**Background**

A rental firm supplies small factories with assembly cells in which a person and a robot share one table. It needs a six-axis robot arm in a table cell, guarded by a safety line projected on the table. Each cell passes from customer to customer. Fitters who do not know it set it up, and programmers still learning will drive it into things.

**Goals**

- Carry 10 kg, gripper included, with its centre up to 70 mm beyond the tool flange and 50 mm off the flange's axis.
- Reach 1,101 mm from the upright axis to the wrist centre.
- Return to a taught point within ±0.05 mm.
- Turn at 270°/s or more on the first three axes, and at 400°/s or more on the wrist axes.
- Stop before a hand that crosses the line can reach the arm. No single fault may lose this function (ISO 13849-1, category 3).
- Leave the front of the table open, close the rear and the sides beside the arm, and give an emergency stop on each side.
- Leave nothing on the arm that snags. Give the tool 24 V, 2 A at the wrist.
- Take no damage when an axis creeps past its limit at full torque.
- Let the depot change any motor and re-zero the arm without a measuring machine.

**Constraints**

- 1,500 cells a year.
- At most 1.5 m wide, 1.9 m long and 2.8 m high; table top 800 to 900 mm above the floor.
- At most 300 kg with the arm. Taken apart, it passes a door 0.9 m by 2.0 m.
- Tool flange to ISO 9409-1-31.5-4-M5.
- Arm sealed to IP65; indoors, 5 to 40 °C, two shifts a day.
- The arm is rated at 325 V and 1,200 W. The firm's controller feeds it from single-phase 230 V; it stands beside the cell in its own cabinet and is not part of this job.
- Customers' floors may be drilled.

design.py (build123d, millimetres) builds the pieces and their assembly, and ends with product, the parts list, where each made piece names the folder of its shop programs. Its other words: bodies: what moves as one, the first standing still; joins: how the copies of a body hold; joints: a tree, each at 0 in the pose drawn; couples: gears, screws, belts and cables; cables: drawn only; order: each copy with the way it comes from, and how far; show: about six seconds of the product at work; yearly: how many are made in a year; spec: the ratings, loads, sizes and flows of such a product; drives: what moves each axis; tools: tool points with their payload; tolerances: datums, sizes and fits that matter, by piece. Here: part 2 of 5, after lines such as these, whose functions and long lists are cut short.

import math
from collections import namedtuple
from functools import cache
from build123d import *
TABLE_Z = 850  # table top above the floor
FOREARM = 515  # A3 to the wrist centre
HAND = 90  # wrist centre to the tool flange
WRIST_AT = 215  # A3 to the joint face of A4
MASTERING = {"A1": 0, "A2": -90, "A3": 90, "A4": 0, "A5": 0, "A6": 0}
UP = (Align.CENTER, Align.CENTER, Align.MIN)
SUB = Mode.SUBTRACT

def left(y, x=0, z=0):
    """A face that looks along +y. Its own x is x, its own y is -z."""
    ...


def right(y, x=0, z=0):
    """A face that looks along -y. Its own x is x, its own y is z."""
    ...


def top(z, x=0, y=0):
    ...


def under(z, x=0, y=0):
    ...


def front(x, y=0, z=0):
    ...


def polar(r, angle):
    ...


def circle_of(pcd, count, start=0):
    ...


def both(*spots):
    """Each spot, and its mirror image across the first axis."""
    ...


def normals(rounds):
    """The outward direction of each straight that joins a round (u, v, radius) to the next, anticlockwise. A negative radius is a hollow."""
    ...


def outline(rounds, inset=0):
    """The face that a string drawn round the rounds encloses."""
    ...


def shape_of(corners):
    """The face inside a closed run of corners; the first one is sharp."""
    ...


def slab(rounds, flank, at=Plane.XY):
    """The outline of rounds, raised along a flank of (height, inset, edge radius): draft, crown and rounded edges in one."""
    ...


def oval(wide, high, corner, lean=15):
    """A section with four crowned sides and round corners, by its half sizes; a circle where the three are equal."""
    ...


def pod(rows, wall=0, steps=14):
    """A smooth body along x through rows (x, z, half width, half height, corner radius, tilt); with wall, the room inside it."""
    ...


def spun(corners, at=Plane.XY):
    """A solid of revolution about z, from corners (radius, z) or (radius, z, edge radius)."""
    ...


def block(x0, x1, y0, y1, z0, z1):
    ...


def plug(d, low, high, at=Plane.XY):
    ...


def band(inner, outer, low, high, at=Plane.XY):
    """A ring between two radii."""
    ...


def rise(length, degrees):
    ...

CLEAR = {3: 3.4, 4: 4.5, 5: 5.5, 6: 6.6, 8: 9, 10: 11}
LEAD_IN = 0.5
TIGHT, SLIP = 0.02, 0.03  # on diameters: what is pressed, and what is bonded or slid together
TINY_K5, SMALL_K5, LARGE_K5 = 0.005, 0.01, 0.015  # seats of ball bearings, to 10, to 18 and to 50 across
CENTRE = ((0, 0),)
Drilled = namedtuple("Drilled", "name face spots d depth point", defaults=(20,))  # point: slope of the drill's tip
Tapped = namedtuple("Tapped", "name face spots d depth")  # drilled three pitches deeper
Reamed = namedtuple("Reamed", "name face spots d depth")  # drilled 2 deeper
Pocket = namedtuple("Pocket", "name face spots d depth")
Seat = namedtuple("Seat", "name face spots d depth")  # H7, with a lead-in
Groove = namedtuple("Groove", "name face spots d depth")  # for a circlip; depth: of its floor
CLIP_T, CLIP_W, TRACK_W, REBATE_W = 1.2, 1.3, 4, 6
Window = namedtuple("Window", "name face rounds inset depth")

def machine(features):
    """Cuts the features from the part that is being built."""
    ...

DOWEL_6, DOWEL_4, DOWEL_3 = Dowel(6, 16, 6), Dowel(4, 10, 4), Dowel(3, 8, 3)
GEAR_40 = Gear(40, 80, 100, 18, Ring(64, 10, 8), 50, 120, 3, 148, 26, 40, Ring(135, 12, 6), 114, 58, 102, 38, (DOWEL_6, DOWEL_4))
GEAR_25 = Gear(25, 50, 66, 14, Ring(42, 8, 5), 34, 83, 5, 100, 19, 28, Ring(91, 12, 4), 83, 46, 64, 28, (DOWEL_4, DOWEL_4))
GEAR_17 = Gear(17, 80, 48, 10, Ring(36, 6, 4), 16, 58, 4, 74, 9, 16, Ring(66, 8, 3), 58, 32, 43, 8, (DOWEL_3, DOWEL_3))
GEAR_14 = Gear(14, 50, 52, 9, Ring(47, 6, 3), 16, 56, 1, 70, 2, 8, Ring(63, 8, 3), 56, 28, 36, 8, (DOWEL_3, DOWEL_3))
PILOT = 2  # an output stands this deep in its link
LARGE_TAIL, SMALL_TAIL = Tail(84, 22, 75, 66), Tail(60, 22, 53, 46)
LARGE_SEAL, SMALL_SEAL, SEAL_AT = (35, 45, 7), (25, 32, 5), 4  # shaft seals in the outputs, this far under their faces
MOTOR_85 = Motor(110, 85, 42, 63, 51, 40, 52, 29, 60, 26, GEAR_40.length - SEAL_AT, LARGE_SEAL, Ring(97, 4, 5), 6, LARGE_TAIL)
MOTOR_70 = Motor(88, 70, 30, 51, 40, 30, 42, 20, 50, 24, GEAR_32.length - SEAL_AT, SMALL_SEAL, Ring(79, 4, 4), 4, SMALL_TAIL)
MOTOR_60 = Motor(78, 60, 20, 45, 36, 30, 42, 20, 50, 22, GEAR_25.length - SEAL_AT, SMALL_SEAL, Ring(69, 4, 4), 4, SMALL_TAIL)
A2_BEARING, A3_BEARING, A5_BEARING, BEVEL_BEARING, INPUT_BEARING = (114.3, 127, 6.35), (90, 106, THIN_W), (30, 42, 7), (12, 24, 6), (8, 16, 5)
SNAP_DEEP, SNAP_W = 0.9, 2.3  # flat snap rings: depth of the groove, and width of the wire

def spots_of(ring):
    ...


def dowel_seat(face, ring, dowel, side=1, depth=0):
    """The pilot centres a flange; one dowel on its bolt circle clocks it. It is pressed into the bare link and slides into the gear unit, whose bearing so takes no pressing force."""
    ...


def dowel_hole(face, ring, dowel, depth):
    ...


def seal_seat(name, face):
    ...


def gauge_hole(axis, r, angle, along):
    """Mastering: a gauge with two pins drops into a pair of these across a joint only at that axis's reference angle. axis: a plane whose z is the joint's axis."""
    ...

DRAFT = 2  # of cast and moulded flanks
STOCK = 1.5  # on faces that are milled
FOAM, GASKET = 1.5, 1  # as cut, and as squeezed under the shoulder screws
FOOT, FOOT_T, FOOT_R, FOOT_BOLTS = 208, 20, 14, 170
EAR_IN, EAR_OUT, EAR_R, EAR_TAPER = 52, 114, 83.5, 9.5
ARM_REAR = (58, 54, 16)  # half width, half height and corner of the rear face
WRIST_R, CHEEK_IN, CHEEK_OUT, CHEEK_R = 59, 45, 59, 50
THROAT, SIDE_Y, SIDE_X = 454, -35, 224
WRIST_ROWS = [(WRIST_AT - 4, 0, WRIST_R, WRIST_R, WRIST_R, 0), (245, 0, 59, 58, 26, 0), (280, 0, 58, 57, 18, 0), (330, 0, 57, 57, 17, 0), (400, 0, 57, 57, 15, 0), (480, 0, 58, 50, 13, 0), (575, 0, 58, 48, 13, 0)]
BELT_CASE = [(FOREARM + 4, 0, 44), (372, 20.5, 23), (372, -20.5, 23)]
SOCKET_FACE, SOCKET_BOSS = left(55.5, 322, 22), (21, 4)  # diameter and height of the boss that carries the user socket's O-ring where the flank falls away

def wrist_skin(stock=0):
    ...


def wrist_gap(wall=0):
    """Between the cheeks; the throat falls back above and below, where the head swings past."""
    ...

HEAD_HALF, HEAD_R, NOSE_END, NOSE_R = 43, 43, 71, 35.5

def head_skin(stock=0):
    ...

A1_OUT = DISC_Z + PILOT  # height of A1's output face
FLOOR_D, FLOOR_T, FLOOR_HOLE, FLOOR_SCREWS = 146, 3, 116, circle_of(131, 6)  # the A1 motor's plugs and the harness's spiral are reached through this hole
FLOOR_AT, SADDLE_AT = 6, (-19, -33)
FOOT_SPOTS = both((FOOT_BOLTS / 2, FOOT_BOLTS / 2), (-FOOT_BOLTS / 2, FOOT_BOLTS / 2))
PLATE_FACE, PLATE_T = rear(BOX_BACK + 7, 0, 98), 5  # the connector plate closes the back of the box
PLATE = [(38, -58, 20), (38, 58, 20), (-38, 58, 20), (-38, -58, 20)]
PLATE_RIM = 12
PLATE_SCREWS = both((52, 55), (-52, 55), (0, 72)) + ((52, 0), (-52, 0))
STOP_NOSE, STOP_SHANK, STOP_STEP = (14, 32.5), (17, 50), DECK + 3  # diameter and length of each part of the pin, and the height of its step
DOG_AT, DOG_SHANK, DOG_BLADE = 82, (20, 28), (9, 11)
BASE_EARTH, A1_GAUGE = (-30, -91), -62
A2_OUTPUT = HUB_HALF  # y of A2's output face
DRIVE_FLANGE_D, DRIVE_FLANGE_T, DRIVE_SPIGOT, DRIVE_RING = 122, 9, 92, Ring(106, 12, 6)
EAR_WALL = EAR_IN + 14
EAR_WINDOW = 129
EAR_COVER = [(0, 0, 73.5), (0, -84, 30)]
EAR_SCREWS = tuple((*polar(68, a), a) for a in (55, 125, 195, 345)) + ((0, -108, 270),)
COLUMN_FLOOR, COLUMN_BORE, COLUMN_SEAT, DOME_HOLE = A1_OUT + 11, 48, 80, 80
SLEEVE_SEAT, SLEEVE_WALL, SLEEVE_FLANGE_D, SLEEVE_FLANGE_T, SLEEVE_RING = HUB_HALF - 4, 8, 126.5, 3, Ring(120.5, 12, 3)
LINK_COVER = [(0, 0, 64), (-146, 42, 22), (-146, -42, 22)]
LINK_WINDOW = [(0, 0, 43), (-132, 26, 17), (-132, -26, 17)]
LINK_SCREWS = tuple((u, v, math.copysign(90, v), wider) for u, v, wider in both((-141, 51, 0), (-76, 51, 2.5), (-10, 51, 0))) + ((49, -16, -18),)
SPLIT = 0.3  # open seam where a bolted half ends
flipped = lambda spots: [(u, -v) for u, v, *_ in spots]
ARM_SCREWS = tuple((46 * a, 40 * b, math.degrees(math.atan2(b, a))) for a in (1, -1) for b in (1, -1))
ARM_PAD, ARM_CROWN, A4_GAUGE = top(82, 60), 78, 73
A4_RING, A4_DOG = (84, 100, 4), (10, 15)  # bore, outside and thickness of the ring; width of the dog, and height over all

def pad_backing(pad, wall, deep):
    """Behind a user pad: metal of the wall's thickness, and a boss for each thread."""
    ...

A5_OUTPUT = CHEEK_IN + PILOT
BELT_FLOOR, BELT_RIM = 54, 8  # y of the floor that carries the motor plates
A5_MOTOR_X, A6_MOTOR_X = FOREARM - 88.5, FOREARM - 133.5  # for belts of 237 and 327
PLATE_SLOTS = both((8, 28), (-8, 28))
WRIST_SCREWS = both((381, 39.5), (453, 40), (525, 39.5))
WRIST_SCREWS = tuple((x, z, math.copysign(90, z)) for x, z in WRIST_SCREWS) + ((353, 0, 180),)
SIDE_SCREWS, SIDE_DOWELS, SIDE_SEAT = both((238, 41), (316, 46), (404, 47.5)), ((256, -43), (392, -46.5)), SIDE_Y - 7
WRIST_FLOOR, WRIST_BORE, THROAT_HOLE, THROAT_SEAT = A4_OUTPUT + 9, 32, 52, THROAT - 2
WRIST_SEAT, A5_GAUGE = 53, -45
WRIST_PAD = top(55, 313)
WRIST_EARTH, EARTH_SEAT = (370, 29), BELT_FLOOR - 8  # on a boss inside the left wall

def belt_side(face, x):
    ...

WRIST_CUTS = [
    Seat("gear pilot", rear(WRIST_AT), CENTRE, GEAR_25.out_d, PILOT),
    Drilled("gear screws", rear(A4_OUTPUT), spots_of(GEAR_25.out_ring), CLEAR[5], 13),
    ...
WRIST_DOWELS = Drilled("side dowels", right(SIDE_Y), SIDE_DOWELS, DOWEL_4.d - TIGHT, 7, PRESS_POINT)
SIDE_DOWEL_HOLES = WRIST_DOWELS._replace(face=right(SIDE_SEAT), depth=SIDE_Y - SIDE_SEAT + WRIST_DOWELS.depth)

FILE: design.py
WRIST_HOLES = [gauge_hole(front(0), WRIST_R, A4_GAUGE - MASTERING["A4"], WRIST_AT + 6), gauge_hole(left(0, FOREARM), CHEEK_R - 1, -A5_GAUGE, CHEEK_IN + 4.5)]
SIDE_CUTS = [
    *belt_side(right(0), A6_MOTOR_X),
    Pocket("screw pockets", right(-CHEEK_OUT - 1), SIDE_SCREWS, 9, CHEEK_OUT + 1 + SIDE_SEAT),
    Drilled("side screws", left(SIDE_Y), flipped(SIDE_SCREWS), CLEAR[5], 9),
    Pocket("way for the reamer", right(-CHEEK_OUT - 1), SIDE_DOWELS, 5, CHEEK_OUT + 1 + SIDE_SEAT),
    Seat("bearing seat", left(-CHEEK_IN, FOREARM), CENTRE, A5_BEARING[1], A5_BEARING[2] + 0.3),
    Pocket("bearing shoulder", left(-CHEEK_IN - 6, FOREARM), CENTRE, A5_BEARING[1] - 3, 6)]


@cache
def wrist_core():
    """The room of the whole wrist, side half included."""
    room = (pod(WRIST_ROWS, 4.5) & block(WRIST_FLOOR + STOCK, THROAT, -70, 70, -70, 70)) - wrist_gap(4.5)
    kept = [*[block(346, FOREARM, *span, -70, 70) for span in ((BELT_FLOOR - 7, 70), (-70, 7 - BELT_FLOOR))],
            *[slab([(x, z, 7), (x, math.copysign(75, z), 12)], [(-SIDE_Y - 17, 0), (70, 0)], Plane.XZ) for x, z in SIDE_SCREWS + SIDE_DOWELS],
            *pad_backing(WRIST_PAD, 4.5, 12), plug(28, -9, 10, SOCKET_FACE), plug(11, EARTH_SEAT - 1, BELT_FLOOR, left(0, *WRIST_EARTH))]
    for solid in kept:
        room = room - solid
    return room.fuse(spun([(0, WRIST_AT - 27), (WRIST_BORE / 2 - 2, WRIST_AT - 25), (WRIST_BORE / 2 - 2, 300), (THROAT_HOLE / 2 - 2, 400), (THROAT_HOLE / 2 - 2, THROAT + 25), (0, THROAT + 27)], front(0)))


def make_wrist_housing():
    with BuildPart() as wrist:
        add(wrist_skin())
        add(wrist_gap(), mode=SUB)
        add(block(SIDE_X, 2 * FOREARM, -100, SIDE_Y, -100, 100), mode=SUB)
        add(wrist_core(), mode=SUB)
        machine([*WRIST_CUTS, WRIST_DOWELS, *WRIST_HOLES])
        add(plug(WRIST_SEAT, 0, 4, front(WRIST_FLOOR)), mode=SUB)  # seat of the screw heads, cut from behind
    return wrist.part


def make_wrist_side():
    with BuildPart() as side:
        add(wrist_skin() & block(SIDE_X + SPLIT, 2 * FOREARM, -100, SIDE_Y, -100, 100))
        add(wrist_gap(), mode=SUB)
        add(wrist_core(), mode=SUB)
        machine([*SIDE_CUTS, SIDE_DOWEL_HOLES])
    return side.part


A5_SEAT = A5_OUTPUT - GEAR_17.seat
A6_OUTPUT = NOSE_END + GEAR_14.seat
HEAD_END = CHEEK_IN + A5_BEARING[2] + 3
BEVEL_AT, BEVEL_SPAN = 22, 26  # the bearings of each bevel shaft: from the wrist centre, and over both
CLIP_D = 25.2  # DIN 472, 24 x 1.2
HEAD_CUTS = [
    Pocket("gear room", left(HEAD_HALF + 1), CENTRE, GEAR_17.flange_d + 1, HEAD_HALF + 1 - A5_SEAT),
    Seat("gear bore", left(A5_SEAT), CENTRE, GEAR_17.spigot, GEAR_17.length - GEAR_17.seat + 0.5),
    Tapped("gear screws", left(A5_SEAT), spots_of(GEAR_17.ring), 3, 8),
    dowel_seat(left(A5_SEAT), GEAR_17.ring, GEAR_17.dowels[1]),
    *[seal_seat("A5", face) for face in (left(HEAD_HALF), right(-HEAD_HALF))],
    Seat("gear bore", front(NOSE_END), CENTRE, GEAR_14.spigot, GEAR_14.length - GEAR_14.seat + 0.5),
    Tapped("gear screws", front(NOSE_END), spots_of(GEAR_14.ring), 3, 8),
    dowel_seat(front(NOSE_END), GEAR_14.ring, GEAR_14.dowels[1], -1),
    Seat("pinion bearings", front(A6_OUTPUT - GEAR_14.length - 0.5), CENTRE, BEVEL_BEARING[1], A6_OUTPUT - GEAR_14.length - 0.5 - BEVEL_AT),
    Pocket("bearing shoulder", front(BEVEL_AT + 1), CENTRE, BEVEL_BEARING[1] - 2, 6),
    Seat("cross shaft bearings", right(-HEAD_END), CENTRE, BEVEL_BEARING[1], HEAD_END - BEVEL_AT),
    Pocket("bearing shoulder", right(-BEVEL_AT - 1), CENTRE, BEVEL_BEARING[1] - 2, 6),
    *[Groove("circlip groove", face.offset(BEVEL_AT + BEVEL_SPAN + 2), CENTRE, CLIP_D, 2) for face in (front(0), right(0))]]
HEAD_HOLES = [gauge_hole(left(0), HEAD_R - 1.5, -A5_GAUGE - MASTERING["A5"], HEAD_HALF - 5), gauge_hole(front(0), NOSE_R, 90 + MASTERING["A6"], NOSE_END - 6)]  # A6's gauge sits in the tool flange's pin hole


def head_trunnion(stock=0):
    r = (A5_BEARING[0] - SLIP) / 2
    if stock:
        return spun([(0, 35), (r + 4, 35), (r + 3.3, HEAD_END + stock), (0, HEAD_END + stock)], right(0))
    return spun([(0, 35), (r + 1.5, 35), (r + 1.5, CHEEK_IN), (r, CHEEK_IN), (r, HEAD_END - LEAD_IN), (r - LEAD_IN, HEAD_END), (0, HEAD_END)], right(0))


@cache
def head_core():
    r, bore, hole = GEAR_17.flange_d / 2 - 1, GEAR_17.spigot / 2 - 1.5, BEVEL_BEARING[1] / 2 - 2.5
    room = spun([(0, -19), (17, -19), (17, -37, 3), (HEAD_R - 7, -37, 4), (HEAD_R - 6, 10, 4), (bore, 10), (bore, A5_SEAT + STOCK), (r, A5_SEAT + STOCK), (r, HEAD_HALF + 18), (0, HEAD_HALF + 20)], left(0)) - plug(33, BEVEL_AT - 3, 60, front(0))
    nose = A6_OUTPUT - GEAR_14.length + 1
    return room.fuse(spun([(0, -HEAD_END - 21), (hole, -HEAD_END - 20), (hole, -15), (0, -15)], left(0)),
                     spun([(0, 15), (hole, 15), (hole, nose), (GEAR_14.spigot / 2 - 1.5, nose), (GEAR_14.spigot / 2 - 1.5, NOSE_END + 20), (0, NOSE_END + 22)], front(0)))


def make_swivel_head():
    with BuildPart() as head:
        add(head_skin())
        add(head_trunnion())
        add(head_core(), mode=SUB)
        machine(HEAD_CUTS + HEAD_HOLES)
    return head.part


# ---------------------------------------------------------------- covers and their gaskets
SHOULDER = 6  # the screws' shoulders seat on the casting, so that the plastic carries only the gasket's push
SHELL, SCREW_SEAT = 2.5, SHOULDER - GASKET
shoulder_d, shoulder_head = lambda m: m + 1, lambda m: 2 * m + 1
Cover = namedtuple("Cover", "rounds height edge screws m bevel", defaults=(1,))  # the crown stands so much higher than the rim
CROWN_INSET = 19
GATE_PAD = (10, 3, 0.2)  # width, height and relief of the flat on which the mould's gate is cut off, above the gasket
COLUMN_LID = Cover(EAR_COVER, 10, 6, EAR_SCREWS, 3)
LINK_LID = Cover(LINK_COVER, 15, 4, LINK_SCREWS, 4, 8.5)
WRIST_LID = Cover(BELT_CASE, 14.5, 8, WRIST_SCREWS, 3)
ARM_LID = Cover(None, 17, None, ARM_SCREWS, 4)
ARM_DOME = [(0, *ARM_REAR), (6, 57, 50, 16), (11, 54, 42, 16), (14.8, 46, 31, 16), (ARM_LID.height, 30, 17, 13)]  # height, half width, half height, corner


def screw_pocket(lid, spot, grow=0):
    """Where a screw's head lies: a scallop that opens to the edge in the spot's direction, and may be so much wider."""
    u, v, way, *wider = spot
    r = shoulder_head(lid.m) / 2 + 0.4 + grow + sum(wider)
    rounds = [(u, v, r), (u + polar(14, way)[0], v + polar(14, way)[1], r + 0.6)]
    return slab(rounds, [(-2 if grow else SCREW_SEAT, 0), (lid.height + 2, -rise(lid.height, DRAFT))])


@cache
def cover_outside(lid):
    if lid is ARM_LID:
        dome = Solid.make_loft([top(z) * oval(w, h, r) for z, w, h, r in ARM_DOME])
    else:
        dome = slab(lid.rounds, [(0, 0), (lid.height - lid.bevel, rise(lid.height, DRAFT), lid.edge), (lid.height, CROWN_INSET)])
    r = shoulder_d(lid.m) / 2 + 0.25
    pins = [spun([(0, 0), (r, 0), (r + 0.1, SCREW_SEAT + 1), (0, SCREW_SEAT + 1)], top(0, *s[:2])) for s in lid.screws]
    (wide, high, proud), end = GATE_PAD, ARM_REAR[0] if lid is ARM_LID else max(u + radius for u, _, radius in lid.rounds)
    return dome.fuse(block(end - 1.5, end + proud, -wide / 2, wide / 2, 0, high)).cut(*[screw_pocket(lid, s) for s in lid.screws]).cut(*pins)


@cache
def cover_room(lid):
    if lid is ARM_LID:
        room = Solid.make_loft([top(z - SHELL * k / 4 - (k == 0)) * oval(w - SHELL + k * 0.2, h - SHELL + k * 0.3, r - 2) for k, (z, w, h, r) in enumerate(ARM_DOME)])
    else:
        lift = SHELL * (lid.bevel - 1) / 25  # keeps the wall even under a steep bevel
        room = slab(lid.rounds, [(-1, SHELL), (lid.height - lid.bevel - SHELL + lift, SHELL + rise(lid.height, DRAFT), lid.edge - SHELL), (lid.height - SHELL, CROWN_INSET + lift)])
    return room.cut(*[screw_pocket(lid, s, 1.5) for s in lid.screws])


COLUMN_LID, LINK_LID, WRIST_LID = (lid._replace(rounds=tuple(lid.rounds)) for lid in (COLUMN_LID, LINK_LID, WRIST_LID))


def cover(lid):
    with BuildPart() as shell:
        add(cover_outside(lid))
        add(cover_room(lid), mode=SUB)
    return shell.part


def make_column_cover():
    return cover(COLUMN_LID)


def make_link_cover():
    return cover(LINK_LID)


def make_arm_cover():
    return cover(ARM_LID)


def make_wrist_cover():
    return cover(WRIST_LID)


def gasket(outside, window, screws, m):
    with BuildPart() as foam:
        with BuildSketch():
            add(outside)
            add(window, mode=SUB)
            with Locations(*[s[:2] for s in screws]):
                Circle(shoulder_d(m) / 2, mode=SUB)
        extrude(amount=FOAM)
    return foam.part


def make_column_gasket():
    return gasket(outline(EAR_COVER), outline([(0, 0, EAR_WINDOW / 2 - 1)]), EAR_SCREWS, 3)


def make_link_gasket():
    return gasket(outline(LINK_COVER), outline(LINK_WINDOW), LINK_SCREWS, 4)


def make_arm_gasket():
    return gasket(Face(oval(*ARM_REAR)), outline(rectangle(-36, 36, -38, 41, 8)), ARM_SCREWS, 4)


def make_wrist_gasket():
    return gasket(outline(BELT_CASE, -0.8), outline(BELT_CASE, BELT_RIM + 1.4), WRIST_SCREWS, 3)


def make_plate_gasket():
    return gasket(outline(PLATE), outline(PLATE, PLATE_RIM), PLATE_SCREWS, 4)


# ---------------------------------------------------------------- plates
MOTOR_SOCKET, DATA_SOCKET, USER_SOCKET, EARTH_STUD = (-17, -33), (24, -18), (27, -49), (-33, 2)
PLATE_EARTH = (BASE_EARTH[0], BASE_EARTH[1] + 25)
MOTOR_SOCKET_D, DATA_SOCKET_D = 40, 20
MOTOR_SOCKET_SCREWS, DATA_SOCKET_SCREWS = both((19, 19), (-19, 19)), both((10, 10), (-10, 10))
BOARD, BOARD_AT, BOARD_T, STANDOFF = (86, 54), (0, 36), 1.6, 10
BOARD_HOLES = both((BOARD[0] / 2 - 4, BOARD[1] / 2 - 4), (4 - BOARD[0] / 2, BOARD[1] / 2 - 4))
round_of = lambda centre, spots: [(centre[0] + u, centre[1] + v) for u, v in spots]
PLATE_OPENINGS = [(MOTOR_SOCKET, MOTOR_SOCKET_D + 0.5), (DATA_SOCKET, DATA_SOCKET_D + 0.5)]
PLATE_CUTS = [
    Drilled("plate screws", top(PLATE_T), PLATE_SCREWS, shoulder_d(4) + 0.5, PLATE_T + 1),
    Tapped("sockets and standoffs", top(PLATE_T), round_of(MOTOR_SOCKET, MOTOR_SOCKET_SCREWS) + round_of(DATA_SOCKET, DATA_SOCKET_SCREWS) + round_of(BOARD_AT, BOARD_HOLES), 3, PLATE_T + 2),
    Tapped("user socket", top(PLATE_T), [USER_SOCKET], 16, PLATE_T + 4),
    Tapped("earth screws", top(PLATE_T), [EARTH_STUD, PLATE_EARTH], 4, PLATE_T + 2)]


def flat_plate(rounds, thickness, openings, features=()):
    with BuildPart() as plate:
        with BuildSketch():
            add(outline(rounds))
            for spot, d in openings:
                with Locations(spot):
                    Circle(d / 2, mode=SUB)
        extrude(amount=thickness)
        machine(features)
    return plate.part


def make_connector_plate():
    return flat_plate(PLATE, PLATE_T, PLATE_OPENINGS, PLATE_CUTS)


def make_floor_plate():
    return flat_plate([(0, 0, FLOOR_D / 2)], FLOOR_T, [(s, CLEAR[4]) for s in (*FLOOR_SCREWS, SADDLE_AT)])


SERVO_PILOT, SERVO_SCREWS = 30, circle_of(46, 2, 45)
MOTOR_PLATE, MOTOR_PLATE_T, SLOT_TRAVEL = [(10, -23, 12), (10, 23, 12), (-10, 23, 12), (-10, -23, 12)], 3, 3
MOTOR_PLATE_OPENINGS = [((0, 0), SERVO_PILOT + 0.3), *[(s, CLEAR[4]) for s in SERVO_SCREWS]]


def make_motor_plate():
    with BuildPart() as plate:
        add(flat_plate(MOTOR_PLATE, MOTOR_PLATE_T, MOTOR_PLATE_OPENINGS))
        with BuildSketch():
            with Locations(*PLATE_SLOTS):  # to tension the belt
                SlotCenterToCenter(SLOT_TRAVEL, CLEAR[4])
        extrude(amount=MOTOR_PLATE_T, mode=SUB)
    return plate.part


TRIGGER_BOARD = (60, 40)
TRIGGER_HOLES = both((TRIGGER_BOARD[0] / 2 - 4, TRIGGER_BOARD[1] / 2 - 4), (4 - TRIGGER_BOARD[0] / 2, TRIGGER_BOARD[1] / 2 - 4))
RESOLVER_PLUGS = [(x, y) for y in (20, -20) for x in (-21, 0, 21)]  # A1 to A6
DATA_PLUG = (-37, 0)
TRIGGER_PLUGS = [(-11, -15), (11, -15), (-11, 15), (11, 15)]  # two cameras, supply, projector
TRIGGER_HEADERS = (6, 6, 7, 6)  # their heights: JST PH, but JST XH for the supply, so that its plug fits nowhere else


def board_outline(size, corner=2):
    x, y = size[0] / 2 - corner, size[1] / 2 - corner
    return [(x, -y, corner), (x, y, corner), (-x, y, corner), (-x, -y, corner)]


def make_resolver_board():
    return flat_plate(board_outline(BOARD), BOARD_T, [(s, 3.2) for s in BOARD_HOLES])


def make_trigger_board():
    return flat_plate(board_outline(TRIGGER_BOARD), BOARD_T, [(s, 3.2) for s in TRIGGER_HOLES])


# ---------------------------------------------------------------- the motors of A1 to A4
# The front bearing is the fixed one: each ring lies between a shoulder and a snap ring, and takes the wave generator's thrust of up to 260 N both ways. The rear one floats on a wave washer
MOTOR_BEARING_W, FRONT_BEARING, STACK_AT, END_WINDING = 7, 2, 17, 5.5
# The wave generator is drawn against the shaft's shoulder by a nut, which a tubular key reaches through the output's seal bore; with the nut off, the motor comes away from its gear
# A lip seal in the pilot keeps the gear's grease from the motor and its brake
MOTOR_PILOT, MOTOR_SEAL_W, HUB_SHOULDER = 9, 7, -10
SHAFT_NUT_H, NUT_PITCH, NUT_SLOT, NUT_DRAW, RELIEF = 7, 1, (3, 2), 0.5, (2, 0.8)  # the keyed seat ends this short of the nut; width and depth of the thread's relief
SHIELD_PILOT, SHIELD_T, SPRING_ROOM, RESOLVER_L = 3, 8, 2, 12
# The brake is centred in the end shield's bore, which is turned with the bearing's seat, and the resolver in the brake: 0.02 off centre at most, in an air gap of 0.4
TAIL_SPIGOT, TAIL_PLAY = 1.8, 0.02
GROOVES, GROOVE_W, GROOVE_FLOOR = (45, -45), 24, 45.5  # the harness passes between the A2 motor and the trunnion
NOTCH_WAY, NOTCH_W, NOTCH_FLOOR = 45, 38, 36  # and over the edge of A3's end shield
LEAD_WAY, EARTH_WAY, LEAD_D = 135, 228, 5
KEY_L, KEY_H, KEY_DEEP = {6: 14, 4: 10}, 4, 2.5  # DIN 6885-3 A 6 x 4 and DIN 6885-1 A 4 x 4, and the depth of their keyways in the shaft
housing_length = lambda m: STACK_AT + m.stack + 10
brake_at = lambda m: housing_length(m) + SHIELD_T
motor_length = lambda m: brake_at(m) + m.tail.brake_l + RESOLVER_L
tie_spots = lambda m: circle_of(m.ties.pcd, m.ties.count)
brake_spots = lambda m: circle_of(m.tail.pcd, 3, 60)
lead_spot = lambda m: polar(m.ties.pcd / 2, LEAD_WAY)
earth_spot = lambda m: polar(m.ties.pcd / 2, EARTH_WAY)
snap_groove = lambda radius, side: (radius + side * SNAP_DEEP, FRONT_BEARING - CLIP_W, FRONT_BEARING)  # floor, from and to; side: 1 in a bore, -1 on a shaft
key_spots = lambda m: (HUB_SHOULDER - 0.75 - KEY_L[m.key] / 2, brake_at(m) + KEY_L[m.key] / 2 + 2.5)
motor_seal = lambda m: (m.journal, m.pilot - 5, MOTOR_SEAL_W)
shield_bore = lambda m: m.bearing - 5
resolver_spigot = lambda m: m.journal + 14
nut_thread = lambda m: m.journal - 3
thread_span = lambda m: (-m.nose - SHAFT_NUT_H - LEAD_IN, NUT_DRAW - RELIEF[0] - m.nose)
relief_of = lambda m: (nut_thread(m) / 2 - RELIEF[1], thread_span(m)[1], NUT_DRAW - m.nose)  # floor, from and to


def turned(outside, inside):
    """The section of a turned piece, from its outer and its inner corners (radius, z), both listed along +z."""
    return Plane.XZ * shape_of([*outside, *inside[::-1]])


def housing_profile(m):
    r, pilot, end, seat, stator = m.od / 2, (m.pilot - SLIP) / 2, housing_length(m), m.bearing / 2, (m.stator + 0.05) / 2
    back, lip, floor = FRONT_BEARING + MOTOR_BEARING_W, motor_seal(m)[1] / 2, MOTOR_SEAL_W - MOTOR_PILOT
    return ([(pilot - LEAD_IN, -MOTOR_PILOT), (pilot, LEAD_IN - MOTOR_PILOT), (pilot, 0), (r - LEAD_IN, 0), (r, LEAD_IN), (r, end - LEAD_IN), (r - LEAD_IN, end)],
            [(lip + LEAD_IN, -MOTOR_PILOT), (lip, 1 - MOTOR_PILOT), (lip, floor), (seat + 0.3, floor), (seat, floor + 0.3),
             (seat, back), (seat - 1.8, back), (seat - 1.8, back + 2), (stator - 1.5, back + 2), (stator - 1.5, STACK_AT), (stator, STACK_AT), (stator, end - LEAD_IN), (stator + LEAD_IN, end)])


def housing_cuts(m):
    end = top(housing_length(m))
    return [Drilled("tie screws", end, tie_spots(m), CLEAR[m.ties.m], housing_length(m) + 1),
            Window("notch for the leads", end, [(*polar(m.stator / 2 - 4, LEAD_WAY), 3.2), (*polar(m.ties.pcd / 2 - 0.3, LEAD_WAY), 3.2)], 0, 9)]


def groove_rounds(angle, floor=GROOVE_FLOOR, width=GROOVE_W):
    near, far, side = floor + 3.2, floor + 16, width / 2 - 3.2
    return [(*tuple(Vector(u, v).rotate(Axis.Z, angle))[:2], 3.2) for u, v in ((far, -side), (far, side), (near, side), (near, -side))]


def groove_window(angle):
    face = Plane((*polar(MOTOR_85.od / 2 + 1, angle), 0), x_dir=(0, 0, 1), z_dir=polar(1, angle))
    return Window("cable groove", face, [(housing_length(MOTOR_85) + 14, 0, GROOVE_W / 2), (-1, 0, GROOVE_W / 2)], 0, MOTOR_85.od / 2 + 1 - GROOVE_FLOOR)


def motor_housing(m):
    with BuildPart() as housing:
        revolve(turned(*housing_profile(m)), Axis.Z)
        add(band(1, *snap_groove(m.bearing / 2, 1)), mode=SUB)
        machine(housing_cuts(m) + [groove_window(a) for a in GROOVES if m is MOTOR_85])
    return housing.part


def shield_profile(m):
    r, pilot, seat, floor = m.od / 2 - 0.25, m.stator / 2, (m.bearing + TIGHT) / 2, MOTOR_BEARING_W + SPRING_ROOM - SHIELD_PILOT
    return ([(pilot - LEAD_IN, -SHIELD_PILOT), (pilot, LEAD_IN - SHIELD_PILOT), (pilot, 0), (r, 0), (r, SHIELD_T - LEAD_IN), (r - LEAD_IN, SHIELD_T)],
            [(seat + LEAD_IN, -SHIELD_PILOT), (seat, LEAD_IN - SHIELD_PILOT), (seat, floor), (shield_bore(m) / 2, floor), (shield_bore(m) / 2, SHIELD_T)])


def shield_cuts(m):
    back = top(SHIELD_T)
    return [Drilled("tie screws", back, tie_spots(m), CLEAR[m.ties.m], SHIELD_T + 1), Drilled("leads", back, [lead_spot(m)], LEAD_D + 0.5, SHIELD_T + 1),
            Tapped("brake screws", back, brake_spots(m), 3, SHIELD_T), Tapped("earth screw", back, [earth_spot(m)], 4, SHIELD_T + 1.5),
            *[Window("cable groove", back, rounds, 0, SHIELD_T + 0.5) for rounds in {85: map(groove_rounds, GROOVES), 70: [groove_rounds(NOTCH_WAY, NOTCH_FLOOR, NOTCH_W)], 60: []}[m.stator]]]


def end_shield(m):
    with BuildPart() as shield:
        revolve(turned(*shield_profile(m)), Axis.Z)
        machine(shield_cuts(m))
    return shield.part


JOURNAL_FROM = FRONT_BEARING - CLIP_W / 2  # in the snap ring's groove; the bearing slides freely over the seal's land


def shaft_profile(m):
    j, end, seat, c = (m.journal + LARGE_K5) / 2, (m.journal - 2 - SLIP) / 2, (m.rotor_bore - SLIP) / 2, LEAD_IN
    back, rear_bearing, step, length = FRONT_BEARING + MOTOR_BEARING_W, housing_length(m) - SHIELD_PILOT, m.journal / 2 + 1.5, motor_length(m)
    land, lip, thread, start, keyed = m.seal[0] / 2, (m.journal - SLIP) / 2, nut_thread(m) / 2, thread_span(m)[0], NUT_DRAW - m.nose
    return ([(land - 0.8, -m.reach), (land, 2 - m.reach), (land, start), (thread, start + 1), (thread, keyed), (end, keyed + c),
             (end, HUB_SHOULDER), (lip - 0.4, HUB_SHOULDER), (lip, HUB_SHOULDER + 1.2), (lip, JOURNAL_FROM), (j, JOURNAL_FROM), (j, back), (step, back), (step, back + 3), (seat + 1.5, back + 3), (seat + 1.5, STACK_AT),
             (seat, STACK_AT), (seat, STACK_AT + m.stack), (seat - 1, STACK_AT + m.stack + 1), (step, STACK_AT + m.stack + 1), (step, rear_bearing), (j, rear_bearing), (j, rear_bearing + MOTOR_BEARING_W + c),
             (j - c, rear_bearing + MOTOR_BEARING_W + 1), (end, rear_bearing + MOTOR_BEARING_W + 1), (end, length - c), (end - c, length)], [(m.bore / 2, -m.reach), (m.bore / 2, length)])


def keyways(m):
    face, half = Plane((m.journal / 2 - 1, 0, 0), x_dir=(0, 0, 1), z_dir=(1, 0, 0)), (KEY_L[m.key] - m.key) / 2
    return [Window("keyway", face, [(z + half, 0, m.key / 2), (z - half, 0, m.key / 2)], 0, KEY_DEEP) for z in key_spots(m)]


def rotor_shaft(m):
    with BuildPart() as shaft:
        revolve(turned(*shaft_profile(m)), Axis.Z)
        for floor, low, high in (snap_groove(m.journal / 2, -1), relief_of(m)):
            add(band(floor, m.journal, low, high), mode=SUB)
        machine(keyways(m))
    return shaft.part


def nut_profile(m):
    """Its bearing face lies on z = 0."""
    r, bore = (m.seal[1] - 1.5) / 2, nut_thread(m) / 2
    return [(r - 0.2, 0), (r, 0.2), (r, SHAFT_NUT_H - 0.3), (r - 0.3, SHAFT_NUT_H)], [(bore, 0), (bore, SHAFT_NUT_H)]


def shaft_nut(m):
    with BuildPart() as nut:
        revolve(turned(*nut_profile(m)), Axis.Z)
        with BuildSketch(top(SHAFT_NUT_H)):  # four slots for the key
            for angle in (0, 90):
                Rectangle(m.seal[1], NUT_SLOT[0], rotation=angle)
        extrude(amount=-NUT_SLOT[1], mode=SUB)
    return nut.part


def make_motor_housing_85():
    return motor_housing(MOTOR_85)


def make_motor_housing_70():
    return motor_housing(MOTOR_70)


def make_motor_housing_60():
    return motor_housing(MOTOR_60)


def make_end_shield_85():
    return end_shield(MOTOR_85)


def make_end_shield_70():
    return end_shield(MOTOR_70)


def make_end_shield_60():
    return end_shield(MOTOR_60)


def make_rotor_shaft_85():
    return rotor_shaft(MOTOR_85)


def make_rotor_shaft_70():
    return rotor_shaft(MOTOR_70)


def make_rotor_shaft_60():
    return rotor_shaft(MOTOR_60)


def make_shaft_nut_37():
    return shaft_nut(MOTOR_85)


def make_shaft_nut_27():
    return shaft_nut(MOTOR_70)


# ---------------------------------------------------------------- other turned pieces
RECESS = 3  # in the middle of each gear unit's output
TUBE_WALL, GUIDE_T, SPACER = 1.5, 3, (6, 3.2, 12)
guide_at = lambda m: brake_at(m) + m.tail.brake_l + 2 + SPACER[2]


def tube_profile(g, m):
    """Lines the spinning bore of a drive; its collar is pressed into the output, where the next link's floor shuts it in, and its far end turns in a guide."""
    r, collar, end = m.bore / 2 - 1, g.recess / 2 + 0.04, g.length + guide_at(m) + GUIDE_T + 1
    return [(collar, 0), (collar, RECESS - LEAD_IN), (collar - LEAD_IN, RECESS), (r, RECESS), (r, end - LEAD_IN), (r - LEAD_IN, end)], [(r - TUBE_WALL + 1, 0), (r - TUBE_WALL, 1), (r - TUBE_WALL, end)]


def make_a1_cable_tube():
    with BuildPart() as tube:
        revolve(turned(*tube_profile(GEAR_40, MOTOR_85)), Axis.Z)
    return tube.part


def make_a4_cable_tube():
    with BuildPart() as tube:
        revolve(turned(*tube_profile(GEAR_25, MOTOR_60)), Axis.Z)
    return tube.part


guide_rounds = lambda m: [(*spot, 4.5) for spot in brake_spots(m)]
guide_openings = lambda m: [((0, 0), m.bore - 2 + 0.3), *[(spot, CLEAR[3]) for spot in brake_spots(m)]]


def make_a1_tube_guide():
    return flat_plate(guide_rounds(MOTOR_85), GUIDE_T, guide_openings(MOTOR_85))


def make_a4_tube_guide():
    return flat_plate(guide_rounds(MOTOR_60), GUIDE_T, guide_openings(MOTOR_60))


GUARD_ROUNDS = [corner for angle in (60, 180, 300) for corner in ((*polar(SMALL_TAIL.pcd / 2, angle), 4.5), (*polar(10, angle + 60), 10))]


def make_a3_cable_guard():  # keeps the bights off the spinning rotor
    return flat_plate(GUARD_ROUNDS, GUIDE_T, guide_openings(MOTOR_70)[1:])


def stop_pin_profile():
    """Its step lies on z = 0; a cone eases the nose into it."""
    nose, shank = STOP_NOSE[0] / 2, (STOP_SHANK[0] + TIGHT) / 2
    return [(shank - LEAD_IN, -STOP_SHANK[1]), (shank, 2 * LEAD_IN - STOP_SHANK[1]), (shank, 0), (nose + LEAD_IN, 1), (nose, 2.5), (nose, STOP_NOSE[1] - LEAD_IN), (nose - LEAD_IN, STOP_NOSE[1])], [(0, -STOP_SHANK[1]), (0, STOP_NOSE[1])]


def make_stop_pin():
    with BuildPart() as pin:
        revolve(turned(*stop_pin_profile()), Axis.Z)
    return pin.part


def stop_dog_profile():
    """The column's underside lies on z = 0."""
    r = (DOG_SHANK[0] + TIGHT) / 2
    return [(r - LEAD_IN, -DOG_SHANK[1]), (r, 2 * LEAD_IN - DOG_SHANK[1]), (r, DOG_BLADE[1] - LEAD_IN), (r - LEAD_IN, DOG_BLADE[1])], [(0, -DOG_SHANK[1]), (0, DOG_BLADE[1])]

def make_stop_dog():  # its two flats stand along the column's radius
    with BuildPart() as dog:
        revolve(turned(*stop_dog_profile()), Axis.Z)
        with Locations(*both((0, (DOG_BLADE[0] + DOG_SHANK[0]) / 2))):
            Box(2 * DOG_SHANK[0], DOG_SHANK[0], DOG_BLADE[1], align=UP, mode=SUB)
    return dog.part


def make_a4_stop_ring():  # its dog stands opposite the wrist's pin, between two gear screws
    (bore, outside, thick), (wide, high) = A4_RING, A4_DOG
    with BuildPart() as stop:
        add(band(bore / 2, outside / 2, 0, thick))
        add(band(bore / 2, outside / 2, 0, high) & block(-wide / 2, wide / 2, -outside, 0, 0, high))
        machine([Drilled("gear screws", top(thick), spots_of(GEAR_25.ring), CLEAR[4], thick + 1)])
    return stop.part


SLEEVE_SHOULDER = EAR_IN + 4 - SLEEVE_SEAT
SLEEVE_L = SLEEVE_SHOULDER + 7.5
SLEEVE_CUTS = [Pocket("screw heads", top(SLEEVE_SHOULDER), spots_of(SLEEVE_RING), 6, SLEEVE_SHOULDER - SLEEVE_FLANGE_T), Drilled("screws", top(SLEEVE_FLANGE_T), spots_of(SLEEVE_RING), CLEAR[SLEEVE_RING.m], SLEEVE_FLANGE_T + 1)]


def sleeve_profile():
    pilot, seat, bore, c = (SLEEVE_FLANGE_D - TAIL_PLAY) / 2, (A2_BEARING[0] + TIGHT) / 2, MOTOR_85.od / 2 + 0.3, 0.3
    return ([(pilot - c, 0), (pilot, c), (pilot, SLEEVE_FLANGE_T), (seat + 1.2, SLEEVE_FLANGE_T), (seat + 1.2, SLEEVE_SHOULDER), (seat, SLEEVE_SHOULDER), (seat, SLEEVE_L - LEAD_IN), (seat - LEAD_IN, SLEEVE_L)],
            [(bore + LEAD_IN, 0), (bore, LEAD_IN), (bore, SLEEVE_L - LEAD_IN), (bore + LEAD_IN, SLEEVE_L)])


def make_a2_trunnion():
    with BuildPart() as sleeve:
        revolve(turned(*sleeve_profile()), Axis.Z)
        machine(SLEEVE_CUTS)
    return sleeve.part


DRIVE_SEAT, DRIVE_FLOOR = EAR_WALL - A2_OUTPUT, COLUMN_FLOOR - A1_OUT
DRIVE_END, DRIVE_BORE = DRIVE_SEAT + DRIVE_FLANGE_T, LARGE_SEAL[1] + 1  # seal and nut pass the bore
DRIVE_PROFILE = ([((GEAR_40.recess - SLIP) / 2 - LEAD_IN, 0.5 - RECESS), ((GEAR_40.recess - SLIP) / 2, 1 - RECESS), ((GEAR_40.recess - SLIP) / 2, 0), ((DRIVE_SPIGOT - SLIP) / 2 - LEAD_IN, 0), ((DRIVE_SPIGOT - SLIP) / 2, LEAD_IN),
                  ((DRIVE_SPIGOT - SLIP) / 2, DRIVE_SEAT), (DRIVE_FLANGE_D / 2, DRIVE_SEAT), (DRIVE_FLANGE_D / 2, DRIVE_END - LEAD_IN), (DRIVE_FLANGE_D / 2 - LEAD_IN, DRIVE_END)],
                 [(DRIVE_BORE / 2, 0.5 - RECESS), (DRIVE_BORE / 2, DRIVE_FLOOR), (COLUMN_SEAT / 2, DRIVE_FLOOR), (COLUMN_SEAT / 2, DRIVE_END)])
DRIVE_EARTH = (0, DRIVE_RING.pcd / 2)
DRIVE_CUTS = [Tapped("earth screw", top(DRIVE_END), [DRIVE_EARTH], 4, DRIVE_FLANGE_T + 2), Drilled("ear screws", top(DRIVE_END), spots_of(DRIVE_RING), CLEAR[6], DRIVE_FLANGE_T + 1), Drilled("gear screws", top(DRIVE_FLOOR), spots_of(GEAR_40.out_ring), CLEAR[8], DRIVE_FLOOR + 1),
              dowel_hole(top(DRIVE_END), DRIVE_RING, DOWEL_4, DRIVE_FLANGE_T + 1), dowel_seat(top(DRIVE_FLOOR), GEAR_40.out_ring, GEAR_40.dowels[0], depth=DRIVE_FLOOR + 1)]


def make_drive_flange():
    with BuildPart() as flange:
        revolve(turned(*DRIVE_PROFILE), Axis.Z)
        machine(DRIVE_CUTS)
    return flange.part


MITRE_TEETH, MITRE_BACK, MITRE_BORE, SHAFT_D, FLAT = 20, 20, 6, 8, 0.5
BELT_Y, PULLEY_END = 63, 71
BEVEL_FROM, BEVEL_TO = 8, BEVEL_AT + BEVEL_SPAN
# The bevel shaft holds A6's wave generator between its shoulder and an end screw; the cross shaft has a land for its seal, and the pulley
Stub = namedtuple("Stub", "shoulder flat end")
BEVEL_STUB, CROSS_STUB = Stub(53, 53, 58.7), Stub(HEAD_END + 1, HEAD_END + 2.5, PULLEY_END)
END_SCREW = Tapped("end screw", top(BEVEL_STUB.end), CENTRE, 4, 11)
bevel_flats = lambda stub: ((MITRE_BORE / 2 - FLAT, BEVEL_FROM - 1, MITRE_BACK - 1), (SHAFT_D / 2 - FLAT, stub.flat, stub.end + 1))


def bevel_profile(stub):
    gear, j, land, end, w, c = (MITRE_BORE - 0.02) / 2, (BEVEL_BEARING[0] + SMALL_K5) / 2, (BEVEL_BEARING[0] - SLIP) / 2, (SHAFT_D - 0.02) / 2, BEVEL_BEARING[2], LEAD_IN
    return ([(gear - c, BEVEL_FROM), (gear, BEVEL_FROM + c), (gear, MITRE_BACK), (j - c, MITRE_BACK), (j, MITRE_BACK + c), (j, BEVEL_AT + w), (j + 1.5, BEVEL_AT + w), (j + 1.5, BEVEL_TO - w), (j, BEVEL_TO - w),
             (j, BEVEL_TO + c), (land, BEVEL_TO + c), (land, stub.shoulder - 1.5), (land - c, stub.shoulder), (end, stub.shoulder), (end, stub.end - c), (end - c, stub.end)], [(0, BEVEL_FROM), (0, stub.end)])


def mitre_shaft(stub, holes=()):
    with BuildPart() as shaft:
        revolve(turned(*bevel_profile(stub)), Axis.Z)
        for height, low, high in bevel_flats(stub):
            add(block(height, 10, -10, 10, low, high), mode=SUB)
        machine(holes)
    return shaft.part


def make_bevel_shaft():
    return mitre_shaft(BEVEL_STUB, [END_SCREW])


def make_cross_shaft():
    return mitre_shaft(CROSS_STUB)


# ISO 9409-1-31.5-4-M5: spigot 40 h8, recess 20 H7, pin hole 5 H7
TOOL_PCD, TOOL_SPIGOT, TOOL_RECESS, TOOL_RIM_D, TOOL_RIM = 31.5, 40, 20, 55, 5
TOOL_T, TOOL_SEAT = HAND - A6_OUTPUT, 1.8
TOOL_PROFILE = ([((GEAR_14.recess - SLIP) / 2 - LEAD_IN, -PILOT), ((GEAR_14.recess - SLIP) / 2, LEAD_IN - PILOT), ((GEAR_14.recess - SLIP) / 2, 0), (TOOL_RIM_D / 2, 0), (TOOL_RIM_D / 2, TOOL_RIM - 0.3), (TOOL_RIM_D / 2 - 0.3, TOOL_RIM),
                 (TOOL_SPIGOT / 2, TOOL_RIM), (TOOL_SPIGOT / 2, TOOL_T - LEAD_IN), (TOOL_SPIGOT / 2 - LEAD_IN, TOOL_T)], [(0, -PILOT), (0, TOOL_T)])
TOOL_CUTS = [Seat("centring recess", top(TOOL_T), CENTRE, TOOL_RECESS, 5), Tapped("tool screws", top(TOOL_T), circle_of(TOOL_PCD, 4, 45), 5, TOOL_T + 2), Reamed("tool pin", top(TOOL_T), [(0, TOOL_PCD / 2)], 5, 6),
             Pocket("screw heads", top(TOOL_RIM), spots_of(GEAR_14.out_ring), 6, TOOL_RIM - TOOL_SEAT), Drilled("gear screws", top(TOOL_SEAT), spots_of(GEAR_14.out_ring), CLEAR[3], TOOL_SEAT + 1),
             dowel_seat(top(TOOL_RIM), GEAR_14.out_ring, GEAR_14.dowels[0], -1, TOOL_RIM + 1)]


def make_tool_flange():
    with BuildPart() as flange:
        revolve(turned(*TOOL_PROFILE), Axis.Z)
        machine(TOOL_CUTS)
    return flange.part


# ---------------------------------------------------------------- the cell
P, SLOT, LIP, SLOT_W, SLOT_DEEP, CORE = 40, 8, 4.5, 20, 12, 6.8  # slotted profile
TABLE_BACK, TABLE_FRONT, TABLE_HALF, TOP_T = -510, 1090, 650, 20
POST_X, PORTAL_TOP, BRACE_Z, BRACE_LEAN = 410, 1900, 1180, 24
FEET, ROOF, CAP_T = 40, 2500, 3
BACK_X, FRONT_X, EDGE_Y, INNER_Y = TABLE_BACK + P / 2, TABLE_FRONT - P / 2, TABLE_HALF - P / 2, TABLE_HALF - 1.5 * P
SIDE_L, CROSS_L, BEAM_L = FRONT_X - BACK_X - P, 2 * EDGE_Y - P, 2 * INNER_Y - P
UPPER_CORE, LOWER_CORE, BEARER_Z, BEAM_Z = TABLE_Z - P / 2, TABLE_Z - 1.5 * P, TABLE_Z - TOP_T - P / 2, PORTAL_TOP - P / 2
SIDE_STRETCHER_Z, END_STRETCHER_Z, SIDE_ROOF_Z, END_ROOF_Z = 180, 220, ROOF - P / 2, ROOF - 1.5 * P
BEARERS, TOP_RAIL_X, PAD_BOLT = (-330, 370), 760, (55, 95)  # two deep bearers across the table, and two between them under the arm
RAIL_HOLES, OPTICS_X, BOOM_END, BOOM_Y = (100, 480), 700, 760, 290
UNDER_TOP = (*BEARERS, TOP_RAIL_X)
BRACE_BOLT = 3  # off the middle of the upper mitre, so that its thread stays in the core
BRACE_RISE = PORTAL_TOP - P - BRACE_Z
BRACE_L, BRACE_Y = BRACE_RISE / math.cos(math.radians(BRACE_LEAN)), BEAM_L / 2 - rise(BRACE_RISE, BRACE_LEAN)
PAD, PAD_R, PAD_PINS = 240, 8, ((FOOT / 2 + 5, 76), (FOOT / 2 + 5, -76), (-76, -FOOT / 2 - 5))
STOP_CABLE, BUSH_D = (POST_X + P / 2 - 7, INNER_Y), 10
FOOT_M, CENTRE_LEGS = 12, (BEARERS[0] - P, BEARERS[1] + P)  # two more legs take the arm's pitching straight to the floor
Profile = namedtuple("Profile", "cells closed length holes tapped slit", defaults=(0,))  # along z from 0; holes are (z, axis, offset along x); the closed slot is opened as far as slit


def section_of(cells, closed):
    """Outline and voids of a profile of so many cells in a row along x; closed: no slot in its +x face."""
    h, middles = P / 2, [P * (k - (cells - 1) / 2) for k in range(cells)]
    slot = [(SLOT / 2, 0), (SLOT / 2, LIP), (SLOT_W / 2, LIP), (SLOT_W / 2, LIP + 2.5), (SLOT / 2 + 1, SLOT_DEEP)]
    slot = [(-u, v) for u, v in slot] + slot[::-1]
    half = lambda shut: [(middles[0] - h, -h), *[(x + u, v - h) for x in middles for u, v in slot], (middles[-1] + h, -h), *[(middles[-1] + h - v, u) for u, v in slot * (not shut)]]
    voids = [[(x + 10 + 7 * k, 14 * s) for k, s in ((0.5, 1), (0.5, 0.4), (0, 0.1), (0, -0.1), (0.5, -0.4), (0.5, -1))] for x in middles[:-1]]
    voids = [void + [(2 * x + P - u, v) for u, v in void[::-1]] for void, x in zip(voids, middles)]
    voids += [[(x + sx * u, sy * v) for u, v in ((12.5, 12.5), (18, 12.5), (18, 18), (12.5, 18))] for x, sx in ((middles[0], -1), (middles[-1], 1)) for sy in (1, -1)]
    voids += [[(middles[-1] + h - v, u) for u, v in slot[2:-2]]] * closed
    return half(closed) + [(-u, -v) for u, v in half(False)], voids, middles


def profile_cuts(p):
    across = {"x": lambda z, x: front(P * p.cells / 2, 0, z), "y": lambda z, x: left(P / 2, x, z)}
    cores = [(x, 0) for x in section_of(p.cells, p.closed)[2]]
    return ([Drilled("bolt", across[axis](z, x), CENTRE, CLEAR[8], P * (p.cells if axis == "x" else 1) + 1) for z, axis, x in p.holes]
            + [Tapped("foot" if end == "foot" else "end bolt", top(p.length) if end == "end" else under(0), cores, FOOT_M if end == "foot" else 8, 26) for end in p.tapped])


def slit_of(p):
    face = Plane((P * p.cells / 2, 0, 0), x_dir=(0, 0, 1), z_dir=(1, 0, 0))
    return [Window("slot for the pane", face, [(p.slit, 0, SLOT / 2), (-SLOT, 0, SLOT / 2)], 0, LIP + 1)] if p.slit else []


def extrusion(p, low=0, high=0):
    outside, voids, middles = section_of(p.cells, p.closed)
    with BuildSketch(Plane.XY.offset(low)) as section:
        add(shape_of(outside))
        for void in voids:
            add(shape_of(void), mode=SUB)
        with Locations(*[(x, 0) for x in middles]):
            Circle(CORE / 2, mode=SUB)
    return Solid.extrude(section.sketch.face(), (0, 0, p.length + high - low))


def profile(p):
    with BuildPart() as bar:
        add(extrusion(p))
        machine(profile_cuts(p) + slit_of(p))
    return bar.part


ENDS = ("start", "end")
LEG_HOLES = [(LOWER_CORE - FEET, "x", 0), (UPPER_CORE - FEET, "y", 0), (SIDE_STRETCHER_Z - FEET, "x", 0), (END_STRETCHER_Z - FEET, "y", 0)]
SIDE_FROM = BACK_X + P / 2
FRONT_LEG = Profile(1, False, TABLE_Z - CAP_T - FEET, LEG_HOLES, ("foot",))
CENTRE_LEG = Profile(1, False, BEARER_Z + P / 2 - 1 - FEET, [(z - FEET, "x", 0) for z in (BEARER_Z, BEARER_Z - P)], ("foot",))
REAR_POST = Profile(1, False, ROOF - FEET, LEG_HOLES + [(SIDE_ROOF_Z - FEET, "x", 0), (END_ROOF_Z - FEET, "y", 0)], ("foot",))
OUTER_POST = Profile(1, False, ROOF - TABLE_Z, [(z - TABLE_Z, "y", 0) for z in (BRACE_Z, BEAM_Z, END_ROOF_Z)] + [(SIDE_ROOF_Z - TABLE_Z, "x", 0)], ("start",))
INNER_POST = Profile(3, False, PORTAL_TOP - TABLE_Z, [(z - TABLE_Z, "y", P) for z in (BRACE_Z, BEAM_Z)], ())
SIDE_RAIL = Profile(2, True, SIDE_L, [(x - SIDE_FROM, "y", 0) for x in UNDER_TOP] + [(POST_X - SIDE_FROM, "x", 0)], ENDS, POST_X - SIDE_FROM)
END_RAIL = Profile(2, True, CROSS_L, [], ENDS)
REAR_RAIL = Profile(2, False, CROSS_L, [], ENDS)
CROSS_RAIL = Profile(1, False, CROSS_L, [(CROSS_L / 2 + s * y, "x", 0) for y in RAIL_HOLES for s in (1, -1)], ENDS)
BEARER = Profile(2, True, CROSS_L, [(CROSS_L / 2 + s * PAD_BOLT[1], "y", x) for s in (1, -1) for x in (P / 2, -P / 2)], ENDS)
ARM_BEARER = Profile(2, True, BEARERS[1] - BEARERS[0] - P, [(s * PAD_BOLT[0] - BEARERS[0] - P / 2, "x", 0) for s in (1, -1)], ENDS)
STRETCHER = Profile(1, False, SIDE_L, [], ENDS)
ROOF_RAIL = Profile(1, False, POST_X - BACK_X - P, [], ENDS)
PORTAL_BEAM = Profile(1, False, BEAM_L, [(BEAM_L / 2 + s * (BRACE_Y + BRACE_BOLT), "x", 0) for s in (1, -1)], ENDS)
BOOM = Profile(1, False, BOOM_END - TABLE_BACK, [(x - TABLE_BACK, "x", 0) for x in (BACK_X, POST_X, OPTICS_X)], ())
BRACE = Profile(1, False, BRACE_L, [], ())
BRACE_FOOT = Plane((0, 0, 0), x_dir=(1, 0, 0), z_dir=(0, *polar(1, -BRACE_LEAN)))  # lies on the post
BRACE_HEAD = Plane((0, 0, BRACE_L), x_dir=(1, 0, 0), z_dir=(0, *polar(1, 90 - BRACE_LEAN)))  # lies under the beam
BRACE_CUTS = [Tapped("bolt", BRACE_FOOT, CENTRE, 8, 26), Tapped("bolt", BRACE_HEAD, [(0, BRACE_BOLT)], 8, 13)]
BRACE_TIP = P / 2 / math.tan(math.radians(BRACE_LEAN))


def make_front_leg():
    return profile(FRONT_LEG)


def make_centre_leg():
    return profile(CENTRE_LEG)


def make_rear_post():
    return profile(REAR_POST)


def make_outer_post():
    return profile(OUTER_POST)


def make_inner_post():
    return profile(INNER_POST)


def make_side_rail():
    return profile(SIDE_RAIL)


def make_end_rail():
    return profile(END_RAIL)


def make_rear_rail():
    return profile(REAR_RAIL)


def make_cross_rail():
    return profile(CROSS_RAIL)


def make_bearer():
    return profile(BEARER)


def make_arm_bearer():
    return profile(ARM_BEARER)


def make_stretcher():
    return profile(STRETCHER)


def make_roof_rail():
    return profile(ROOF_RAIL)


def make_portal_beam():
    return profile(PORTAL_BEAM)


def make_boom():
    return profile(BOOM)


def make_brace():
    with BuildPart() as brace:
        add(extrusion(BRACE, -BRACE_TIP - 1, P))
        split(bisect_by=BRACE_FOOT, keep=Keep.BOTTOM)
        split(bisect_by=BRACE_HEAD, keep=Keep.BOTTOM)
        machine(BRACE_CUTS)
    return brace.part


ANGLE_T, DIAGONAL_Z, SIDE_SPAN, END_SPAN = 4, 110, 1660, 1380  # a diagonal of angle 40 x 40 x 4 braces each side of the table; its lower screw, and between its screws
ANGLE = [(-P / 2, 0), (P / 2, 0), (P / 2, P), (P / 2 - ANGLE_T, P), (P / 2 - ANGLE_T, ANGLE_T), (-P / 2, ANGLE_T)]
diagonal_cuts = lambda span: [Drilled("screws", left(ANGLE_T), flipped([(0, 0), (0, span)]), CLEAR[8], ANGLE_T + 1)]


def diagonal(span):
    with BuildPart() as bar:
        with BuildSketch(top(-P / 2)):
            add(shape_of(ANGLE))
        extrude(amount=span + P)
        machine(diagonal_cuts(span))
    return bar.part


def make_side_diagonal():
    return diagonal(SIDE_SPAN)


def make_end_diagonal():
    return diagonal(END_SPAN)


def rectangle(x0, x1, y0, y1, r):
    return [(x1 - r, y0 + r, r), (x1 - r, y1 - r, r), (x0 + r, y1 - r, r), (x0 + r, y0 + r, r)]


PAD_ROUNDS = rectangle(-PAD / 2, PAD / 2, -PAD / 2, PAD / 2, PAD_R)
PAD_SCREWS = both(PAD_BOLT, (-PAD_BOLT[0], PAD_BOLT[1]))
PAD_CUTS = [Tapped("foot bolts", top(TOP_T), FOOT_SPOTS, 10, TOP_T + 4), Reamed("stop pins", top(TOP_T), PAD_PINS, 10 - TIGHT, 12), Tapped("rail bolts", under(0), PAD_SCREWS, 8, TOP_T + 3)]
TOP_ROUNDS = rectangle(SIDE_FROM + 0.5, SIDE_FROM + SIDE_L - 0.5, 0.5 - CROSS_L / 2, CROSS_L / 2 - 0.5, 1)
TOP_SCREWS = both(*[(TOP_RAIL_X, y) for y in RAIL_HOLES])
ENTRY_AT, ENTRY_D, ENTRY_SCREWS = (-410, 70), 80, both((40, 40), (-40, 40))  # the controller's cables come up behind the base, and their plugs pass
TOP_CUTS = [Pocket("cables of the stop buttons", top(TOP_T), both(STOP_CABLE), BUSH_D, TOP_T + 0.3), Pocket("cable entry", top(TOP_T), [ENTRY_AT], ENTRY_D, TOP_T + 0.3),
            Drilled("screws of the cable entry", top(TOP_T), round_of(ENTRY_AT, ENTRY_SCREWS), 2.8, 17), Drilled("screws", under(0), TOP_SCREWS, 4, 16), Window("opening for the mounting plate", top(TOP_T), PAD_ROUNDS, -0.5, TOP_T + 0.3)]


def make_mounting_plate():
    return flat_plate(PAD_ROUNDS, TOP_T, [], PAD_CUTS)


def make_table_top():
    return flat_plate(TOP_ROUNDS, TOP_T, [], TOP_CUTS)


PANE_T, GLAZING = 5, 14
PANE_IN, TONGUE = 10, 11.5  # the panes and their rubber stand this deep in the slots, all round
BRACE_HALF = P / 2 / math.cos(math.radians(BRACE_LEAN))
CORNER_W = BEAM_L / 2 - BRACE_Y - BRACE_HALF
box_of = lambda w, h: [(0, 0), (w, 0), (w, h), (0, h)]
REAR_OPENING, SIDE_OPENING = box_of(CROSS_L, END_ROOF_Z - P / 2 - TABLE_Z), box_of(ROOF_RAIL.length, SIDE_ROOF_Z - P / 2 - TABLE_Z)
CORNER_OPENING = [(0, 0), (0, -CORNER_W / math.tan(math.radians(BRACE_LEAN))), (CORNER_W, 0)]


def within(opening, inset, r=2):
    """Rounds of the outline that lies so far inside an opening."""
    ways, rounds = normals([(*p, 0) for p in opening]), []
    for p, a, b in zip(opening, ways[-1:] + ways, ways):
        turn = (b - a) % 360
        rounds.append((*(Vector(p) - Vector(polar((inset + r) / math.cos(math.radians(turn / 2)), a + turn / 2))),)[:2] + (r,))
    return rounds


beyond_edge = lambda opening, depth: [(*corner, depth) for corner in opening]


def make_rear_pane():
    return flat_plate(beyond_edge(REAR_OPENING, PANE_IN), PANE_T, [])


def make_side_pane():
    return flat_plate(beyond_edge(SIDE_OPENING, PANE_IN), PANE_T, [])


def make_corner_pane():
    return flat_plate(beyond_edge(CORNER_OPENING, PANE_IN), PANE_T, [])


# ---------------------------------------------------------------- bought parts
CAP_HEAD = {3: (5.5, 2.5), 4: (7, 3), 5: (8.5, 4), 6: (10, 5), 8: (13, 6), 10: (16, 8)}  # head, key
BUTTON_HEAD = {4: (7.6, 2.2, 2.5), 8: (14, 4.4, 5)}  # head, height, key


def ring(outer, inner, low, high, edge=0):
    with BuildPart() as part:
        with BuildSketch(top(low)):
            Circle(outer / 2)
            if inner:
                Circle(inner / 2, mode=SUB)
        extrude(amount=high - low)
        if edge:
            chamfer(part.edges().filter_by(GeomType.CIRCLE), edge)
    return part.part


def with_socket(section, key, height, depth):
    with BuildPart() as screw:
        revolve(Plane.XZ * shape_of(section), Axis.Z)
        with BuildSketch(top(height)):
            RegularPolygon(key / 2, 6, major_radius=False)
        extrude(amount=-depth, mode=SUB)
    return screw.part


def make_cap_screw(m, length):
    (head, key), tip = CAP_HEAD[m], min(0.12 * m, 0.6)
    return with_socket([(0, -length), (m / 2 - tip, -length), (m / 2, tip - length), (m / 2, 0), (head / 2, 0), (head / 2, 0.9 * m), (head / 2 - m / 10, m), (0, m)], key, m, 0.55 * m)


def make_button_screw(m, length):
    (head, height, key), tip = BUTTON_HEAD[m], min(0.12 * m, 0.6)
    return with_socket([(0, -length), (m / 2 - tip, -length), (m / 2, tip - length), (m / 2, 0), (head / 2, 0), (head / 2, 0.15 * height), (0.38 * head, height, 0.2 * head), (0, height)], key, height, 0.6 * height)


WASHER_D, WASHER_T = 24, 2  # spans the slot, and bears on the profile's solid corners


def make_frame_bolt(length):
    with BuildPart() as bolt:
        with Locations((0, 0, WASHER_T)):
            add((make_button_screw if length <= 80 else make_cap_screw)(8, length))
        add(plug(WASHER_D, 0, WASHER_T))
    return bolt.part


shoulder_thread = lambda m: m + 4
